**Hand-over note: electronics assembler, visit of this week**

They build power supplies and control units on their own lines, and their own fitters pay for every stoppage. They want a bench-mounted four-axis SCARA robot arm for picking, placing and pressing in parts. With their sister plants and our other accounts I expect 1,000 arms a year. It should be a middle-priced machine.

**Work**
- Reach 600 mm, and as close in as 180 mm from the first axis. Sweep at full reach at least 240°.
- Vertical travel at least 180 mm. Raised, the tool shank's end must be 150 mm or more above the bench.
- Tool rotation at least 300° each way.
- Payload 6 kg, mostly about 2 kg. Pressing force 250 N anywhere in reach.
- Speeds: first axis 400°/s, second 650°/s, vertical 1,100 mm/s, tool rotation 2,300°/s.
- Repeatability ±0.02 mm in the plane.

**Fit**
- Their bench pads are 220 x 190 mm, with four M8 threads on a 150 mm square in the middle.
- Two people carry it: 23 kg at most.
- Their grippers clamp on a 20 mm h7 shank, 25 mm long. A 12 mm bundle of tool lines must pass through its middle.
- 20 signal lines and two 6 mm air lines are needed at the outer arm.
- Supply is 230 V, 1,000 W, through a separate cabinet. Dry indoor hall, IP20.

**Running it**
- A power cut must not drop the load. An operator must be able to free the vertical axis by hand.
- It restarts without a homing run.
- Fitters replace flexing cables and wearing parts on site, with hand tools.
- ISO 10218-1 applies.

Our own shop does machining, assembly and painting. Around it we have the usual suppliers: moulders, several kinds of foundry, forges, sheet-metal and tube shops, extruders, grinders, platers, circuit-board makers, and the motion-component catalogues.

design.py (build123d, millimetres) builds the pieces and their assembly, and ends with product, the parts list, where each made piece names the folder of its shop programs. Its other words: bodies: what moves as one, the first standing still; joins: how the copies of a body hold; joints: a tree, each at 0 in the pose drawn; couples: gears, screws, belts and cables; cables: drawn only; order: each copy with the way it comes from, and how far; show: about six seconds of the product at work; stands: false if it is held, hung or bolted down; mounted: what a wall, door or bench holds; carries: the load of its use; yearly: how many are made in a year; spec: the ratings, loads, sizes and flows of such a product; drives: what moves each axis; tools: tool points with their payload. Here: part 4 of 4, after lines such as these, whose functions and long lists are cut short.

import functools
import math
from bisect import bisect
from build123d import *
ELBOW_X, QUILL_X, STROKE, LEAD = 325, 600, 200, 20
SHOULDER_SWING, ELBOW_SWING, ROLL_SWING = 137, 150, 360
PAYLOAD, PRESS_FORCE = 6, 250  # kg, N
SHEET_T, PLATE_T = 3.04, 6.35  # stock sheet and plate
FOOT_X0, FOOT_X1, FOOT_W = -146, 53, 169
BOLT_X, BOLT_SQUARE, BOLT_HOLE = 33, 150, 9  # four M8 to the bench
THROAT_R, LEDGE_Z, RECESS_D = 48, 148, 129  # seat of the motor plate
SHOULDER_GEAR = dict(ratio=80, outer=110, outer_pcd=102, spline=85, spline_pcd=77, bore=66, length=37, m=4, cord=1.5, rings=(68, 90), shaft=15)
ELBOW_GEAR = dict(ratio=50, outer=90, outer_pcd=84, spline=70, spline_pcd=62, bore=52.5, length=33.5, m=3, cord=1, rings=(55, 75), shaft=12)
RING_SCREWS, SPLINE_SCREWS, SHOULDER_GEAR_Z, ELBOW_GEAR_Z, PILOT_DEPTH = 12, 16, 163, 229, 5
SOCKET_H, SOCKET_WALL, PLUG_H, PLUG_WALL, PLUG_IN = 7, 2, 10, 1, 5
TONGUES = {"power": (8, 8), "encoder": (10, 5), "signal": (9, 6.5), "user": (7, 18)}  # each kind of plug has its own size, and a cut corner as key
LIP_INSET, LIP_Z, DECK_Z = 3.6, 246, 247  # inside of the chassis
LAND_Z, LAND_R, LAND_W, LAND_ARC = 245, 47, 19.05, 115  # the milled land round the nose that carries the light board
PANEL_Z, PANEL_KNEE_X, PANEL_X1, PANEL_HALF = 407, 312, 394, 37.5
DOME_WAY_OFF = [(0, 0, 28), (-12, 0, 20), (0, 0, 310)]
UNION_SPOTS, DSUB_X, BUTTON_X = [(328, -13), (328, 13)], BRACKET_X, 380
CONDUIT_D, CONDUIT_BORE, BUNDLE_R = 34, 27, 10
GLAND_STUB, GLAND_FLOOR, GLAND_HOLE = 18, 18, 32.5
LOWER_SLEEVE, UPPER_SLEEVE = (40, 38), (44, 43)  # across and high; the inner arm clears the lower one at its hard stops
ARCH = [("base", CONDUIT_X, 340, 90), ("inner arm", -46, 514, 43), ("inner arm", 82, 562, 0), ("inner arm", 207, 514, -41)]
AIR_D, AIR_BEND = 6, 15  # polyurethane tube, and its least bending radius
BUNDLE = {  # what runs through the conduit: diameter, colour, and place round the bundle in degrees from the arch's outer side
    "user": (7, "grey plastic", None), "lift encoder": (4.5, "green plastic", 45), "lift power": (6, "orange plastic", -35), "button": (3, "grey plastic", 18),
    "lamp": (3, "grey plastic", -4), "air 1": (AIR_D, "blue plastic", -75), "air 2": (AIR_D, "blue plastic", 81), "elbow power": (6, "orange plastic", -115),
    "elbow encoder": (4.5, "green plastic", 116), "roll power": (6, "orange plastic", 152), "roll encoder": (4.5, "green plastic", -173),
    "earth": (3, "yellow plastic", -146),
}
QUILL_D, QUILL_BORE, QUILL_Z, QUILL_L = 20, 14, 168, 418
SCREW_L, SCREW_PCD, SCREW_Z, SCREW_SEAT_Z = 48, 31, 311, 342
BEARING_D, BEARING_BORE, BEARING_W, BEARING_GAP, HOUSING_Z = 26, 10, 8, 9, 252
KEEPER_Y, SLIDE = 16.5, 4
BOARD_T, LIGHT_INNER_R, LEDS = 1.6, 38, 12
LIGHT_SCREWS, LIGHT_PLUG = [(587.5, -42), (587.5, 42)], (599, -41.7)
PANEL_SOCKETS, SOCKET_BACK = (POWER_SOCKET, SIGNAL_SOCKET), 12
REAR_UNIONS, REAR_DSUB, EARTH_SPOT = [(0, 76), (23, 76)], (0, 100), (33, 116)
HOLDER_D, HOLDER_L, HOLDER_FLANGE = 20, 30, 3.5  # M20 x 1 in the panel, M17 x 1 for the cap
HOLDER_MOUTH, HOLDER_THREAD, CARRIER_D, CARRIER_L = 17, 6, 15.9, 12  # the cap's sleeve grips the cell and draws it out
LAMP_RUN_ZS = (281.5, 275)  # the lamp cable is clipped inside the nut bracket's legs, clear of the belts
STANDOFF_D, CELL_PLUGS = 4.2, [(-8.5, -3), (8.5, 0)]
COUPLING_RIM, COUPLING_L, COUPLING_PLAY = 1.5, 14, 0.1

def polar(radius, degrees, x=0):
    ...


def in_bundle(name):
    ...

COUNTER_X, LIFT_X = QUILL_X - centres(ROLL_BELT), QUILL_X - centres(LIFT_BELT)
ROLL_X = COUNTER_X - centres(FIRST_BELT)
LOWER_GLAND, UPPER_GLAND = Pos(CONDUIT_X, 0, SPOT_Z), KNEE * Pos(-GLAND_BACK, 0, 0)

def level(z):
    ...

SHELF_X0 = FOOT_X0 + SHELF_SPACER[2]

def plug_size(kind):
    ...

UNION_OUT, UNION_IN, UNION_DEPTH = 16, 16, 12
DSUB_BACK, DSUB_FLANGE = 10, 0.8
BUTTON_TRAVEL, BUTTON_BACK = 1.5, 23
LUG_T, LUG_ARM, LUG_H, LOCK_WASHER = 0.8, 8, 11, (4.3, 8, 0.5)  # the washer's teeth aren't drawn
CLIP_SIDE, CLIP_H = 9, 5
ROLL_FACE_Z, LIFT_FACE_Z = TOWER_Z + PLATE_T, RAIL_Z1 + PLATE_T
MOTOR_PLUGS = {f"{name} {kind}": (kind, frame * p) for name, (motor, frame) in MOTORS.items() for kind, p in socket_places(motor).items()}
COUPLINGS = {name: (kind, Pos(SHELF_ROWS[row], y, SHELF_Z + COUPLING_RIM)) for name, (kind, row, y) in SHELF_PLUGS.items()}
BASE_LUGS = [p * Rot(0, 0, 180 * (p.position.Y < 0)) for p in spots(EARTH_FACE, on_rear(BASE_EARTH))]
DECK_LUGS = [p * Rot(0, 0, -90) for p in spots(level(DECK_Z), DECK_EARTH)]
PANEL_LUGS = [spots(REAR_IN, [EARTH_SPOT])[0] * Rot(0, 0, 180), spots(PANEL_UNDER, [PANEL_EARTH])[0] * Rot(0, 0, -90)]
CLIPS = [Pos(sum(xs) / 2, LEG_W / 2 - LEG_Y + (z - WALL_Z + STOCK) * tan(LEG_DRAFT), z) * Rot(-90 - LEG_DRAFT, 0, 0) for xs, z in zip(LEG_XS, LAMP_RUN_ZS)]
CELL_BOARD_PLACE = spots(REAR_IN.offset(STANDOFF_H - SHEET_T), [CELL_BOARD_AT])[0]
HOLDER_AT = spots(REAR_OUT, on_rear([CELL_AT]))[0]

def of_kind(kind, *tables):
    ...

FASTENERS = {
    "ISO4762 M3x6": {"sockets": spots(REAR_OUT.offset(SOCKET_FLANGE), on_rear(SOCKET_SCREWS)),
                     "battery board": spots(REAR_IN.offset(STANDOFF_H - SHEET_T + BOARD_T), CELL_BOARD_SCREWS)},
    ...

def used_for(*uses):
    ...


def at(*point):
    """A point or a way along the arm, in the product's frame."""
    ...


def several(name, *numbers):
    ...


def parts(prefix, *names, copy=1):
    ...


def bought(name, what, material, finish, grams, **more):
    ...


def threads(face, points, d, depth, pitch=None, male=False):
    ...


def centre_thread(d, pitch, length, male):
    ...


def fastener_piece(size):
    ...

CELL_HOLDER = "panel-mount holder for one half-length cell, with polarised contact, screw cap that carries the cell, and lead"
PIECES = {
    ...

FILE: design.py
    **bought("Cable clip", "self-adhesive cable clip for 3 mm", "PA6", "white plastic", 0.2),
    **bought("Battery holder", CELL_HOLDER, "PA6", "black plastic", 9,
             threads=centre_thread(HOLDER_D, 1, 12, True) + threads(level(HOLDER_FLANGE), [(0, 0)], HOLDER_MOUTH, HOLDER_THREAD + 0.5, 1)),
    **bought("Battery cap", CELL_HOLDER, "PA6", "black plastic", 4, threads=threads(level(HOLDER_FLANGE), [(0, 0)], HOLDER_MOUTH, HOLDER_THREAD, 1, True)),
    **bought("Battery holder nut", "panel nut M20 x 1", "brass", "nickel", 4, threads=centre_thread(HOLDER_D, 1, 3, False)),
    **bought("Encoder battery", "lithium thionyl chloride primary cell ER14250, 3.6 V 1.2 Ah", "steel", "purple plastic", 10),
    **{name: entry for size in FASTENERS for name, entry in fastener_piece(size).items()},
}

REDUCER, SERVO = ("circular spline", "bearing ring", "flexspline", "wave generator"), ("case", "stator", "encoder")
BASE_NUMBERS, DECK_NUMBERS = range(1, 5), range(5, 10)  # of the earth lugs and their washers
USER_PANEL = ["User panel-1", "Arm conduit fitting-1", "Harness grip-2", "Conduit locknut-1", "Earth lug-11", "Earth nut-2", *several("Air union", 3, 4),
              *several("Air union nut", 3, 4), *several("Blanking plug", 1, 2), "User socket-2", *several("Jack screw", 3, 4), "Brake button body-1", "Brake button nut-1"]
BODIES = {
    "base": ["Base-1"],
    "shoulder rotor": ["Arm motor rotor-1", "Shoulder wave generator-1", *parts("Wave generator", "key", "washer"), *used_for("shoulder wave")],
    "inner arm": ["Inner arm-1", "Shoulder cap-1", "Elbow cap-1",
                  *(c for j in ("Shoulder", "Elbow") for c in parts(j, "bearing ring", "flexspline", "flange O-ring")),
                  *several("Grease plug seal", 1, 2),
                  *used_for("shoulder ring", "elbow ring", "shoulder cap", "elbow cap", "shoulder stops", "elbow posts", "grease plugs")],
    "outer arm": ["Outer arm chassis-1", "Dome-1", "Light lens-1", "Light board-1", *parts("Elbow", "circular spline", "spline O-ring"), "Shaft seal-2",
                  *(c for name in ("Dome lug", "Dome insert", "Clinch nut") for c in several(name, 1, 2, 3, 4)), *parts("Arm motor", *SERVO, copy=2),
                  *parts("Lift motor", *SERVO, "brake", "plate"), *parts("Roll motor", *SERVO, "brake", "plate"), *several("Power plug", 2, 3, 4),
                  *several("Encoder plug", 2, 3, 4),
                  "Nut bracket-1", "Spline nut ring-1", "Screw nut ring-1", "First roll belt-1", "Second roll belt-1", "Lift belt-1", "Countershaft housing-1",
                  "Bearing spacer-1", *several("Bearing outer ring", 1, 2), "Buffer seat-1", "Upper quill buffer-1",
                  "Stop buffer-1", "Release label-1", *several("Dowel", 2, 3), *several("Panel bracket", 1, 2),
                  *several("Cable clip", 1, 2), *several("Earth lug", *DECK_NUMBERS), *several("Earth washer", *DECK_NUMBERS), *USER_PANEL,
                  *used_for("light board", "elbow spline", "roll motor", "brackets", "spline nut", "screw nut", "roll plate", "lift plate", "housing", "lift motor",
                            "elbow motor", "nut bracket", "elbow stop", "keepers", "user panel", "arm earth", "panel earth", "dome")],
    "elbow rotor": ["Arm motor rotor-2", "Elbow wave generator-1", *parts("Wave generator", "key", "washer", copy=2), *used_for("elbow wave")],
    "spline nut": ["Spline nut-1", "Roll nut pulley-1", "Lower quill buffer-1", *used_for("roll pulley")],
    "quill": ["Quill-1", *several("Stop collar", 1, 2), "Snap ring-1", *used_for("lower collar", "upper collar")],
    "screw nut": ["Screw nut-1", "Lift nut pulley-1", *used_for("lift pulley")],
    "lift rotor": ["Lift motor rotor-1", "Lift motor pulley-1", *used_for("lift motor set")],
    "countershaft": ["Countershaft-1", *parts("Countershaft", "large pulley", "small pulley", "washer"), *several("Countershaft key", 1, 2),
                     *several("Bearing inner ring", 1, 2), "Pinion spacer-1", *used_for("wheel", "pinion set")],
    "roll rotor": ["Roll motor rotor-1", "Roll motor pulley-1", *used_for("roll motor set")],
    "brake button": ["Brake button-1"],
    "battery cap": ["Battery cap-1", "Encoder battery-1"],
}


def upright(name, kind, on, moves, x, z, span=None):
    return {"name": name, "type": kind, "on": on, "moves": moves, "at": at(x, 0, z), "axis": [0, 0, 1], **({"range": span} if span else {})}


JOINTS = [
    upright("shoulder", "hinge", "base", "inner arm", 0, SHOULDER_GEAR_Z + 23, [-SHOULDER_SWING, SHOULDER_SWING]),
    upright("elbow", "hinge", "inner arm", "outer arm", ELBOW_X, ELBOW_GEAR_Z - 20, [-ELBOW_SWING, ELBOW_SWING]),
    upright("roll", "hinge", "outer arm", "spline nut", QUILL_X, DECK_Z, [-ROLL_SWING, ROLL_SWING]),
    upright("lift", "slide", "spline nut", "quill", QUILL_X, DECK_Z, [-STROKE, 0]),
    upright("shoulder rotor", "hinge", "base", "shoulder rotor", 0, LEDGE_Z), upright("elbow rotor", "hinge", "outer arm", "elbow rotor", ELBOW_X, DECK_Z),
    upright("screw nut", "hinge", "spline nut", "screw nut", QUILL_X, SCREW_SEAT_Z), upright("lift rotor", "hinge", "outer arm", "lift rotor", LIFT_X, LIFT_FACE_Z),
    upright("countershaft", "hinge", "outer arm", "countershaft", COUNTER_X, HOUSING_Z + BEARING_W),
    upright("roll rotor", "hinge", "outer arm", "roll rotor", ROLL_X, ROLL_FACE_Z),
    upright("brake release", "slide", "outer arm", "brake button", BUTTON_X, PANEL_Z, [-BUTTON_TRAVEL, 0]),
    {"name": "battery cap", "type": "screw", "on": "base", "moves": "battery cap", "at": at(HOLDER_AT.position), "axis": at(-1, 0, 0), "pitch": 1,
     "range": [0, 360 * (HOLDER_THREAD + 1)], "comes_out": True},
]
# The quill's height is the lead times the turns of the screw nut less those of the spline nut, so the screw nut, which runs in its ring on the outer arm,
# is counted from the spline nut. To roll without lifting, the lift motor turns too; here its rotor follows the lift alone
COUPLES = [
    {"follows": "shoulder rotor", "drive": "shoulder", "ratio": -SHOULDER_GEAR["ratio"], "between": parts("Shoulder", "wave generator", "flexspline"), "unit": True},
    {"follows": "elbow rotor", "drive": "elbow", "ratio": ELBOW_GEAR["ratio"], "between": parts("Elbow", "wave generator", "circular spline"), "unit": True},
    {"follows": "screw nut", "drive": "lift", "ratio": -360 / LEAD, "between": ["Screw nut-1", "Quill-1"], "unit": True},
    {"follows": "lift rotor", "drive": "screw nut", "between": ["Lift motor pulley-1", "Lift nut pulley-1"], "belt": "Lift belt-1"},
    {"follows": "countershaft", "drive": "roll", "between": ["Countershaft small pulley-1", "Roll nut pulley-1"], "belt": "Second roll belt-1"},
    {"follows": "roll rotor", "drive": "countershaft", "between": ["Roll motor pulley-1", "Countershaft large pulley-1"], "belt": "First roll belt-1"},
]
DRIVES = [  # the reducers' ratings limit shoulder and elbow; lift and roll give motor torque x ratio x 0.9 at most
    {"joint": "shoulder", "by": parts("Arm motor", "stator", "rotor"), "rated": 63, "peak": 137, "speed": 400},
    {"joint": "elbow", "by": parts("Arm motor", "stator", "rotor", copy=2), "rated": 25, "peak": 56, "speed": 650},
    {"joint": "lift", "by": parts("Lift motor", "stator", "rotor"), "rated": PRESS_FORCE, "peak": 750, "speed": 1100, "brake": True, "with": "roll"},
    {"joint": "roll", "by": parts("Roll motor", "stator", "rotor"), "rated": 3.3, "peak": 10, "speed": 2300, "brake": True},
]

ABOVE, BELOW, BEHIND, AHEAD, LEFT, RIGHT = (0, 0, 1), (0, 0, -1), (-1, 0, 0), (1, 0, 0), (0, 1, 0), (0, -1, 0)
SLANT = Plane(UPPER_GLAND).z_dir


def put(names, way=None, travel=30):
    return {"put": [names] if isinstance(names, str) else names, **({"from": at(way), "travel": travel} if way else {})}


def drive_in(*uses):
    """Each set of fasteners goes in along its own axis."""
    steps = []
    for use in uses:
        ways = [tuple(round(v, 4) for v in Plane(p).z_dir) for table in FASTENERS.values() for p in table.get(use, [])]
        steps += [put([name for name, w in zip(used_for(use), ways) if w == way], way, 25) for way in dict.fromkeys(ways)]
    return steps


def group(name, *steps):
    return {"group": name, "steps": list(steps)}


def plugs(number, way):
    return put([f"Power plug-{number}", f"Encoder plug-{number}"], way, 7)


def earth(use, numbers, way):
    return put(several("Earth lug", *numbers), way, 20), put(several("Earth washer", *numbers), way, 20), *drive_in(use)


def slide_in(name, *moves):
    return {"put": [name], "path": [at(move) for move in moves]}


# each coupling on the shelf, and the harness' plug in it
SHELF_PAIRS = [(f"{kind.capitalize()} coupling-{n}", f"{kind.capitalize()} plug-{n + len(of_kind(kind, MOTOR_PLUGS))}")
               for kind in TONGUES for n in range(1, len(of_kind(kind, COUPLINGS)) + 1)]
OUTER_ARM_ORDER = [
    put("Outer arm chassis-1"), put(several("Dowel", 2, 3), ABOVE), put("Shaft seal-2", ABOVE), put("Elbow spline O-ring-1", BELOW),
    put(parts("Elbow", *REDUCER), BELOW), *drive_in("elbow spline"),
    put(parts("Arm motor", *SERVO, "rotor", copy=2), ABOVE, 40), *drive_in("elbow motor"), put("Wave generator key-2", BELOW),
    put("Wave generator washer-2", BELOW), *drive_in("elbow wave", "elbow stop"), put("Stop buffer-1", BELOW), put("Light board-1", ABOVE), *drive_in("light board"),
    put(["Spline nut ring-1", "Spline nut-1"], ABOVE, 50), *drive_in("spline nut"), put("Lower quill buffer-1", BELOW), put("Roll nut pulley-1", ABOVE),
    *drive_in("roll pulley"),
    group("countershaft", put("Countershaft-1"), put(["Bearing inner ring-1", "Bearing outer ring-1"], BELOW, 40), put("Bearing spacer-1", ABOVE, 50),
          put(["Bearing inner ring-2", "Bearing outer ring-2"], ABOVE, 40), put("Countershaft housing-1", ABOVE, 60), *drive_in("keepers"),
          put("Pinion spacer-1", ABOVE, 40), put(several("Countershaft key", 1, 2), AHEAD), put("Countershaft large pulley-1", BELOW),
          put("Countershaft washer-1", BELOW), *drive_in("wheel"), put("Countershaft small pulley-1", ABOVE), *drive_in("pinion set"), put("First roll belt-1", BELOW)),
    group("roll drive", put("Roll motor plate-1"), put(parts("Roll motor", *SERVO, "brake", "rotor"), ABOVE), *drive_in("roll motor"),
          put("Roll motor pulley-1", BELOW), *drive_in("roll motor set")),
    # A belt goes over flanges while its mount is slid forward, and is then pulled tight.
    put("@countershaft", ABOVE, 70), put("Second roll belt-1", ABOVE), *drive_in("housing"), slide_in("@roll drive", (SLIDE, 0, 0), (0, 0, 50)), *drive_in("roll plate"),
    # The upper collar keeps the quill in its nut from the start, and the lift belt hangs slack round the nut's pulley.
    group("quill set", put(["Quill-1", "Screw nut-1", "Screw nut ring-1"]), put("Buffer seat-1", ABOVE, 250), put("Upper quill buffer-1", ABOVE, 240),
          put("Stop collar-2", ABOVE), put("Snap ring-1", ABOVE), *drive_in("upper collar"), put("Lift nut pulley-1", BELOW, 160), *drive_in("lift pulley")),
    group("lift unit", put("Nut bracket-1"), put(several("Cable clip", 1, 2), LEFT, 10), put("@quill set", ABOVE, 190), put("Lift belt-1", BELOW, 150)),
    # The quill is stroked, and the screw nut is screwed down where it has settled, with no pull on it. Only then the lift motor goes in and tightens the belt.
    put("@lift unit", ABOVE, 150), *drive_in("nut bracket"), put("Stop collar-1", BELOW, 40), *drive_in("lower collar", "screw nut"),
    group("lift drive", put("Lift motor plate-1"), put(parts("Lift motor", *SERVO, "brake", "rotor"), ABOVE, 40), *drive_in("lift motor"),
          put("Lift motor pulley-1", BELOW), *drive_in("lift motor set")),
    slide_in("@lift drive", (SLIDE, 0, 0), (0, 0, 50)), *drive_in("lift plate"),
    group("left bracket", put("Panel bracket-1"), put(several("Clinch nut", 2, 4), BELOW, 10)),
    group("right bracket", put("Panel bracket-2"), put(several("Clinch nut", 1, 3), BELOW, 10)),
    # The user panel comes with harness and conduit on it; their leads are plugged while it is held above its place.
    group("user panel", put("User panel-1"), *drive_in("panel earth"), put("Earth lug-11", BELOW), put("Earth nut-2", BELOW),
          put("Arm conduit fitting-1", SLANT), put("Conduit locknut-1", -SLANT), put("Harness grip-2", -SLANT, 12), put(several("Air union", 3, 4), ABOVE),
          put(several("Air union nut", 3, 4), BELOW), put(several("Blanking plug", 1, 2), ABOVE),
          put("User socket-2", ABOVE), put(several("Jack screw", 3, 4), ABOVE), put(["Brake button body-1", "Brake button-1"], ABOVE),
          put("Brake button nut-1", BELOW)),
    *earth("arm earth", DECK_NUMBERS, ABOVE), plugs(2, BEHIND), plugs(3, LEFT), plugs(4, BEHIND),
    put("@left bracket", LEFT, 40), put("@right bracket", RIGHT, 40), *drive_in("brackets"), put("@user panel", ABOVE, 70), *drive_in("user panel"), put("Light lens-1", ABOVE),
    group("dome", put("Dome-1"), put(several("Dome lug", 1, 2, 3, 4), BELOW), put(several("Dome insert", 1, 2, 3, 4), BELOW),
          put("Release label-1", ABOVE)),
    {**slide_in("@dome", *DOME_WAY_OFF), "aside": dict.fromkeys(BODIES["quill"], [0, 0, -STROKE])}, *drive_in("dome"), put("Elbow flange O-ring-1", BELOW),
]
ORDER = [
    put("Base-1"), put("Dowel-1", ABOVE),
    group("shoulder drive", put("Shoulder motor plate-1"), put("Shaft seal-1", BELOW), put("Shoulder spline O-ring-1", ABOVE),
          put(parts("Shoulder", *REDUCER), ABOVE), *drive_in("shoulder spline"),
          put(parts("Arm motor", *SERVO, "rotor"), BELOW, 40), *drive_in("shoulder motor"), put("Wave generator key-1", ABOVE),
          put("Wave generator washer-1", ABOVE), *drive_in("shoulder wave")),
    put("@shoulder drive", ABOVE, 130), *drive_in("shoulder plate"), put("Base conduit fitting-1", ABOVE), put("Shoulder flange O-ring-1", ABOVE),
    group("inner arm", put("Inner arm-1"), put("Grease plug seal-1", ABOVE), put("Grease plug seal-2", BELOW),
          *drive_in("shoulder stops", "elbow posts", "grease plugs")),
    put("@inner arm", ABOVE, 50), *drive_in("shoulder ring"), put("Shoulder cap-1", ABOVE), *drive_in("shoulder cap"),
    group("outer arm", *OUTER_ARM_ORDER), put("@outer arm", ABOVE, 70), *drive_in("elbow ring"), put("Elbow cap-1", BELOW), *drive_in("elbow cap"),
    # The harness' lower end goes through the fitting plug by plug, and the slit grip is laid round it. The earth lugs follow, with the rear panel drawn out.
    put("Harness grip-1", BELOW, 12),
    group("rear panel", put("Rear panel-1"), put(several("Standoff", 1, 2), BEHIND), put(["Power socket-1", "Signal socket-1"], BEHIND), *drive_in("sockets"),
          put("User socket-1", BEHIND), put(several("Jack screw", 1, 2), BEHIND),
          put(several("Air union", 1, 2), BEHIND), put(several("Air union nut", 1, 2), AHEAD), *drive_in("rear earth"), put("Earth lug-10", AHEAD),
          put("Earth nut-1", AHEAD),
          put("Battery holder-1", BEHIND, 40), put("Battery holder nut-1", AHEAD, 40), put("Battery board-1", AHEAD), *drive_in("battery board"),
          put(several("Shelf spacer", 1, 2), AHEAD), put("Plug shelf-1", AHEAD), *drive_in("shelf"), *(put(list(row), ABOVE, 15) for row in zip(*SHELF_PAIRS))),
    plugs(1, BEHIND), *earth("base earth", BASE_NUMBERS, BEHIND), put("@rear panel", BEHIND, 100), *drive_in("rear panel"),
    group("cell", put("Battery cap-1"), put("Encoder battery-1", AHEAD)), put("@cell", BEHIND, 40),
]
JOINS = [
    ["Dowel-1", "Base-1", "press"], *([d, "Outer arm chassis-1", "press"] for d in several("Dowel", 2, 3)),
    ["Shaft seal-1", "Shoulder motor plate-1", "press"], ["Shaft seal-2", "Outer arm chassis-1", "press"],
    ["Stop buffer-1", *used_for("elbow stop"), "press"],  # stretched over the knurled head
    ["Harness grip-1", "Base conduit fitting-1", "press"], ["Harness grip-2", "Arm conduit fitting-1", "press"],
    *([c, "Nut bracket-1", "glue"] for c in several("Cable clip", 1, 2)),
    ["Lower quill buffer-1", "Spline nut-1", "glue"], ["Upper quill buffer-1", "Buffer seat-1", "glue"], ["Light lens-1", "Outer arm chassis-1", "glue"],
    ["Release label-1", "Dome-1", "glue"],
    *(join for n in range(1, 5) for join in ([f"Dome lug-{n}", "Dome-1", "glue"], [f"Dome insert-{n}", f"Dome lug-{n}", "press"])),
    *([c, "Quill-1", "clamp"] for c in several("Stop collar", 1, 2)), ["Snap ring-1", "Quill-1", "snap"],
    *([b, "Countershaft-1", "press"] for b in several("Bearing inner ring", 1, 2)),
    *([f"Clinch nut-{n}", f"Panel bracket-{1 + n % 2}", "press"] for n in range(1, 5)),
    *([s, "Rear panel-1", "press"] for s in several("Standoff", 1, 2)), ["Encoder battery-1", "Battery cap-1", "press"],
    *([socket, "Plug shelf-1", "snap"] for socket, _ in SHELF_PAIRS),
    *([f"Power plug-{n + 1}", s, "press"] for n, s in enumerate([*several("Arm motor case", 1, 2), "Roll motor brake-1", "Lift motor brake-1"])),
    *([f"Encoder plug-{n + 1}", s, "press"] for n, s in enumerate([*several("Arm motor encoder", 1, 2), "Roll motor encoder-1", "Lift motor encoder-1"])),
    *([lead, socket, "press"] for socket, lead in SHELF_PAIRS), *([f"Blanking plug-{n}", f"Air union-{n + 2}", "press"] for n in (1, 2)),
]

# Supply. The cabinet holds the four servo drives and the two-channel stop circuit, which cuts their power and drops both brakes; it is left out.
# It also holds a 24 V, 1.2 Ah battery, kept charged, and the release relay: while the button is pressed, this switches the lift brake from its drive to the battery.
#   230 V AC, 1,000 W, through the drives and the power socket (13 A a pole: twelve phases, two brake pairs and earth), 0.75 mm2 cores, fused in the cabinet:
#     shoulder and elbow motors, 2.8 A rated, 8.4 A peak each: shoulder power cable, elbow power cable
#     lift motor, 1.5 A rated, 4.5 A peak, and roll motor, 1.1 A rated, 3.3 A peak: lift power cable, roll power cable
#   24 V DC, 1 A, from the cabinet: lift brake 0.3 A and roll brake 0.25 A, from the drives' brake outputs, by a pair in each power cable;
#     light board, 30 mA, from a status output, by the lamp cable; brake release button, from the battery to the release relay's coil, by the button cable
#   5 V DC, 0.6 A, from the drives through the signal socket: four encoders, each by its own shielded cable to its drive's feedback input
#     24 of that socket's 26 poles are used: 5 V, 0 V, a data pair and the shield for each encoder, two for the lamp and two for the button
#   3.6 V from the cell, through the battery board's fuse, diode and resistor: a pair of its own to the last two poles of each encoder's plug
#   Protective earth, 1.5 mm2, one wire to a lug: power socket to base; base to the earth pole of the shoulder motor's plug, to rear panel and to chassis;
#     chassis to the earth poles of the elbow, roll and lift motors' plugs, and to user panel; the inner arm holds nothing live
#   For the user: 20 lines from D-sub to D-sub, and two 6 mm air tubes from union to union
# Heat: at work the three motors and two brakes under the dome lose about 45 W, and the shoulder motor 20 W; it leaves through the castings that they are bolted to.
# Harness, conduit and user panel are one spare part, with a plug or lug on every lead; lamp and button share a plug. The rear panel is wired to its shelf on the bench.
# In the base each lead has 150 mm of slack, so that panel and shelf can be drawn out; it is drawn without


def knot(body, point, way):
    return [body, at(point), at(Vector(way).normalized())]


def arch(u, v, depth):
    """Points through both fittings and over the arch, u outside its centre line and v to the side, from depth along the lower fitting."""
    points = [knot("base", (LOWER_GLAND * Pos(-u, v, z)).position, ABOVE) for z in (depth, LOWER_SLEEVE[1])]
    for body, x, z, climb in ARCH:
        dx, dz = polar(1, climb)
        points.append(knot(body, (x - u * dz, v, z + u * dx), (dx, 0, dz)))
    return points + [knot("outer arm", (UPPER_GLAND * Pos(u, v, z)).position, -SLANT) for z in (UPPER_SLEEVE[1], depth)]


def plug_end(name, way):
    """Where a lead that runs along way meets a motor's plug."""
    kind, socket = MOTOR_PLUGS[name]
    half = sum(abs(Vector(way).dot(axis)) * size / 2 for axis, size in zip((Plane(socket).x_dir, Plane(socket).y_dir, Plane(socket).z_dir), plug_size(kind)))
    return (socket * Pos(0, 0, PLUG_H / 2)).position - Vector(way) * half, way


def shelf_point(name, z, dx=0):
    return (COUPLINGS[name][1] * Pos(dx, 0, z)).position


def socket_point(which, dy, dz):
    return rear_point(PANEL_SOCKETS[which]["at"], SOCKET_BACK) + Vector(0, dy, dz)


def cable(d, finish, points):
    return {"d": d, "finish": finish, "through": points}


def lead(body, d, finish, *ends):
    return cable(d, finish, [knot(body, *end) for end in ends])


def motor_earth(body, name, way, *ends):
    """From the earth pole of a motor's power plug, which it leaves along way."""
    return lead(body, 3, "yellow plastic", (plug_end(f"{name} power", -Vector(way))[0], way), *ends)


def harness(name, starts, *ends):
    """From (point, way) in the base, up the conduit, and on through (point, way) in the outer arm."""
    d, finish, _ = BUNDLE[name]
    return cable(d, finish, [*(knot("base", *start) for start in starts), *arch(*in_bundle(name), -GLAND_STUB), *(knot("outer arm", *end) for end in ends)])


def from_shelf(name, shared=None, dx=0):
    """From its plug, in an S up to the lower fitting."""
    u, v = in_bundle(name)
    start, end = shelf_point(shared or name, PLUG_H, dx), (LOWER_GLAND * Pos(-u, v, -GLAND_STUB)).position
    chord = (end - start).normalized()
    way = chord * 2 * chord.Z - Vector(ABOVE)
    return [(start, ABOVE), ((start + end) / 2, Vector(way.X, way.Y, max(way.Z, 0)))]


def from_union(k):
    start, (_, v) = rear_point(REAR_UNIONS[k], UNION_IN - SHEET_T), in_bundle(f"air {k + 1}")
    return [(start, AHEAD), (start + Vector(AIR_BEND, (v - start.Y) / 4, AIR_BEND), (0, (v - start.Y) / 40, 1))]


def pigtail(name, start):
    """From the back of a socket on the rear panel, under the shelf and up into its coupling."""
    d, finish, _ = BUNDLE[name]
    return lead("base", d, finish, (start, (1, 0, -0.3)), (shelf_point(name, -COUPLING_L), ABOVE))


def backup(k, *ends):
    """From the battery board, down beside the holder and forward under the shelf."""
    start = CELL_OUT + Vector(0, 0, 4 * k - 6)
    x = start.X + 9 + 2.5 * k
    return lead("base", 2, "red plastic", (start, AHEAD), ((x, -34, start.Z - 6), (0, -1, -0.8)), ((x, -41, 80), BELOW), ((x, -41, 64), BELOW),
                ((SHELF_X0 + 4, -41, 49 + 2.2 * k), AHEAD), *ends)


def level_run(name, x=None):
    """Under the upper fitting the bundle turns level, above the elbow motor."""
    u, v = in_bundle(name)
    centre = (UPPER_GLAND * Pos(29, 0, -GLAND_STUB)).position
    return Vector(x or centre.X, v, centre.Z - 29 + u), AHEAD


def drop_to(name, point, radius):
    """Level as far as needed, then a quarter turn down to the point."""
    run, _ = level_run(name)
    return [(run, AHEAD), (Vector(point.X - radius, point.Y, run.Z), AHEAD),
            *([(Vector(point.X, point.Y, run.Z - radius), BELOW)] if run.Z - radius > point.Z + 3 else []), (point, BELOW)]


def rise_to(name, point, radius):
    run, _ = level_run(name)
    return [(run, AHEAD), (Vector(point.X - radius, point.Y, min(run.Z, point.Z - radius)), AHEAD), (point, ABOVE)]


def loop_to(name, point):
    """An air tube swings from the upper fitting round and up into its union."""
    u, v = in_bundle(name)
    lowest = (UPPER_GLAND * Pos(u, v, -GLAND_STUB)).position.Z - AIR_BEND / 2
    return [(Vector(point.X - AIR_BEND, (v + point.Y) / 2, lowest), (1, (point.Y - v) / (2 * AIR_BEND), 0)), (Vector(point.X, point.Y, lowest + AIR_BEND), ABOVE),
            (point, ABOVE)]


def rear_point(spot, depth):
    return Vector(FOOT_X0 + depth, *spot)


BASE_EARTHS, DECK_EARTHS, PANEL_EARTHS = ([(lug * Pos(LUG_ARM, 0, LUG_H)).position for lug in lugs] for lugs in (BASE_LUGS, DECK_LUGS, PANEL_LUGS))
LAMP_END = Vector(*LIGHT_PLUG, LAND_Z + BOARD_T)
CELL_IN, CELL_OUT = ((CELL_BOARD_PLACE * Pos(x, y, BOARD_T)).position for x, y in CELL_PLUGS)
CELL_END = (HOLDER_AT * Pos(0, HOLDER_D / 2, 3 - HOLDER_L)).position
CABLES = [
    cable(CONDUIT_D, "#1c1c1c plastic", arch(0, 0, GLAND_FLOOR)),  # corrugated polyamide conduit; it bends with the arm and is drawn without its ribs
    lead("base", 6, "orange plastic", (socket_point(0, 4.5, -4.5), AHEAD), ((-70, 9, 37), AHEAD), ((-42, 7.5, 65), ABOVE), plug_end("shoulder power", ABOVE)),
    lead("base", 4.5, "green plastic", (socket_point(1, 3, -6), AHEAD), ((-60, -7.5, 37), AHEAD), plug_end("shoulder encoder", ABOVE)),
    *(pigtail(name, socket_point(0, dy, dz)) for name, dy, dz in (("roll power", 4.5, 4.5), ("elbow power", -4.5, 4.5), ("lift power", -4.5, -4.5))),
    *(pigtail(name, socket_point(1, dy, dz)) for name, dy, dz in (("lift encoder", 6, 1), ("elbow encoder", 2, 6), ("roll encoder", -2, 0), ("lamp", -6, 3))),
    lead("base", 1.2, "grey plastic", (rear_point(REAR_DSUB, DSUB_BACK - SHEET_T), AHEAD), ((-128, 11.5, 84), BELOW), ((-128, 11.5, 66), BELOW),  # ribbon cable
         ((-110, 10, 54), AHEAD), (shelf_point("user", -COUPLING_L), ABOVE)),
    harness("elbow power", from_shelf("elbow power"), ((296.5, -9, 366.3), BELOW), ((289.8, -8.3, 351.7), (-1, 0.1, -0.85)), ((283, -7.5, 337), BELOW),
            plug_end("elbow power", BELOW)),
    harness("elbow encoder", from_shelf("elbow encoder"), ((296, 9, 368), BELOW), ((289.5, 8, 355), (-1, 0, -0.8)), plug_end("elbow encoder", BELOW)),
    harness("roll power", from_shelf("roll power"), level_run("roll power"), level_run("roll power", 352), ((383, 20, 340), (1, 0.7, -0.8)), plug_end("roll power", AHEAD)),
    harness("roll encoder", from_shelf("roll encoder"), level_run("roll encoder"), level_run("roll encoder", 360), ((390, 18, 353), (1, 1, 0)),
            plug_end("roll encoder", AHEAD)),
    harness("lift power", from_shelf("lift power"), level_run("lift power"), level_run("lift power", 385), plug_end("lift power", AHEAD)),
    harness("lift encoder", from_shelf("lift encoder"), *rise_to("lift encoder", plug_end("lift encoder", ABOVE)[0], 24)),
    harness("button", from_shelf("button", "lamp", 2), *rise_to("button", Vector(BUTTON_X, 0, PANEL_Z - BUTTON_BACK), 12)),
    harness("lamp", from_shelf("lamp", dx=-2), level_run("lamp"), ((385, -18, 370), (1, -0.4, -0.3)), ((420, -28, 315), (0.4, 0, -1)),
            *(((clip * Pos(x, 0, CLIP_H / 2)).position, AHEAD) for clip, x in ((CLIPS[0], -8), (CLIPS[0], 8))), ((COUNTER_X + 10, -29, LAMP_RUN_ZS[0] - 1.5), AHEAD),
            *(((CLIPS[1] * Pos(x, 0, CLIP_H / 2)).position, AHEAD) for x in (-5, 8)), ((585, -34, 270), (1, -0.3, -0.3)), (LAMP_END + Vector(0, 0, 8), BELOW),
            (LAMP_END, BELOW)),
    harness("user", from_shelf("user"), *rise_to("user", Vector(DSUB_X, 0, PANEL_Z - DSUB_BACK), 26)),
    *(harness(f"air {k + 1}", from_union(k), *loop_to(f"air {k + 1}", Vector(*UNION_SPOTS[k], PANEL_Z - UNION_IN))) for k in (0, 1)),
    harness("earth", [(BASE_EARTHS[1], BEHIND), ((-105, -17, 119.5), (-0.4, 1, 0))], *drop_to("earth", DECK_EARTHS[0], 14)),
    lead("base", 3, "yellow plastic", (socket_point(0, 0, 0), AHEAD), ((-121, 34, 41), LEFT), ((-121, 47.5, 56), ABOVE), ((-121, 47.5, 92), ABOVE),
         ((-116, 35, 108), (0.6, -1, 0.3)), (BASE_EARTHS[2], AHEAD)),
    lead("base", 3, "yellow plastic", (BASE_EARTHS[3], BEHIND), (PANEL_EARTHS[0], BEHIND)),
    motor_earth("base", "shoulder", RIGHT, ((-44, -30, 90), (-0.3, -1, 0.2)), ((-66, -49, 96), BEHIND), ((-104, -49, 98), (-1, 0, 0.2)), ((-116, -38.5, 105), LEFT),
                ((-105, -28, 109), AHEAD), (BASE_EARTHS[0], AHEAD)),
    motor_earth("outer arm", "elbow", RIGHT, ((283, -25, 322), ABOVE), ((283, -25, 340), ABOVE), ((296, -25, 353), AHEAD), ((352, -25, 353), AHEAD),
                ((365, -26, 340), BELOW), (DECK_EARTHS[2], BELOW)),
    motor_earth("outer arm", "roll", BELOW, ((398, 28, 298), (-1, -0.6, -0.5)), (DECK_EARTHS[3] + Vector(0, 0, 12), BELOW), (DECK_EARTHS[3], BELOW)),
    motor_earth("outer arm", "lift", RIGHT, ((421, -28, 384), BEHIND), ((404, -28, 383), (-1, 0, -0.1)), ((387, -28, 360), BELOW), ((387, -27, 310), BELOW),
                (DECK_EARTHS[4], BELOW)),
    lead("outer arm", 3, "yellow plastic", (DECK_EARTHS[1], ABOVE), ((378, -18, 335), ABOVE), ((360, -16, 372), (-1, 0.4, 0.7)), (PANEL_EARTHS[1], ABOVE)),
    lead("base", 2, "red plastic", (CELL_END, ABOVE), (CELL_IN, BEHIND)),
    *(backup(k, (shelf_point(name, -COUPLING_L - 12, -6) + Vector(0, -8, 0), (0.5, 1, 0.2)), (shelf_point(name, -COUPLING_L, 4), ABOVE))
      for k, name in enumerate(("lift encoder", "elbow encoder", "roll encoder"), 1)),
    backup(0, plug_end("shoulder encoder", AHEAD)),
]

product = {
    "name": "AIR6SC-600 four-axis SCARA robot arm", "yearly": 1000, "pieces": PIECES, "bodies": BODIES, "joins": JOINS, "joints": JOINTS, "couples": COUPLES,
    "drives": DRIVES,
    "tools": [{"on": "Quill-1", "at": at(QUILL_X, 0, QUILL_Z), "payload_kg": PAYLOAD}],
    "carries": [{"on": ["Quill-1"], "newtons": round(PAYLOAD * 9.81)}],
    "cables": CABLES, "order": ORDER, "stands": False, "mounted": ["Base-1"],
    "show": [{"move": {"shoulder": 35, "elbow": 55}, "seconds": 0.9}, {"move": {"lift": -140}, "seconds": 0.6}, {"move": {"lift": 0}, "seconds": 0.6},
             {"move": {"shoulder": -45, "elbow": -50, "roll": 180}, "seconds": 1.4}, {"move": {"lift": -140}, "seconds": 0.6},
             {"move": {"roll": -180}, "seconds": 0.7},
             {"move": {"lift": 0}, "seconds": 0.6}, {"move": {"shoulder": 0, "elbow": 0, "roll": 0}, "seconds": 0.9}],
    "spec": {"grams": 20100, "size": [FOOT_W, 834, None], "volts": 230, "watts": 1000, "ip": 20, "mates": [["Base-1", f"holes {BOLT_SQUARE}"]],
             "loads": [{"on": "Quill-1", "newtons": PRESS_FORCE, "way": [0, 0, 1], "at": at(QUILL_X, 0, QUILL_Z)}]},
}
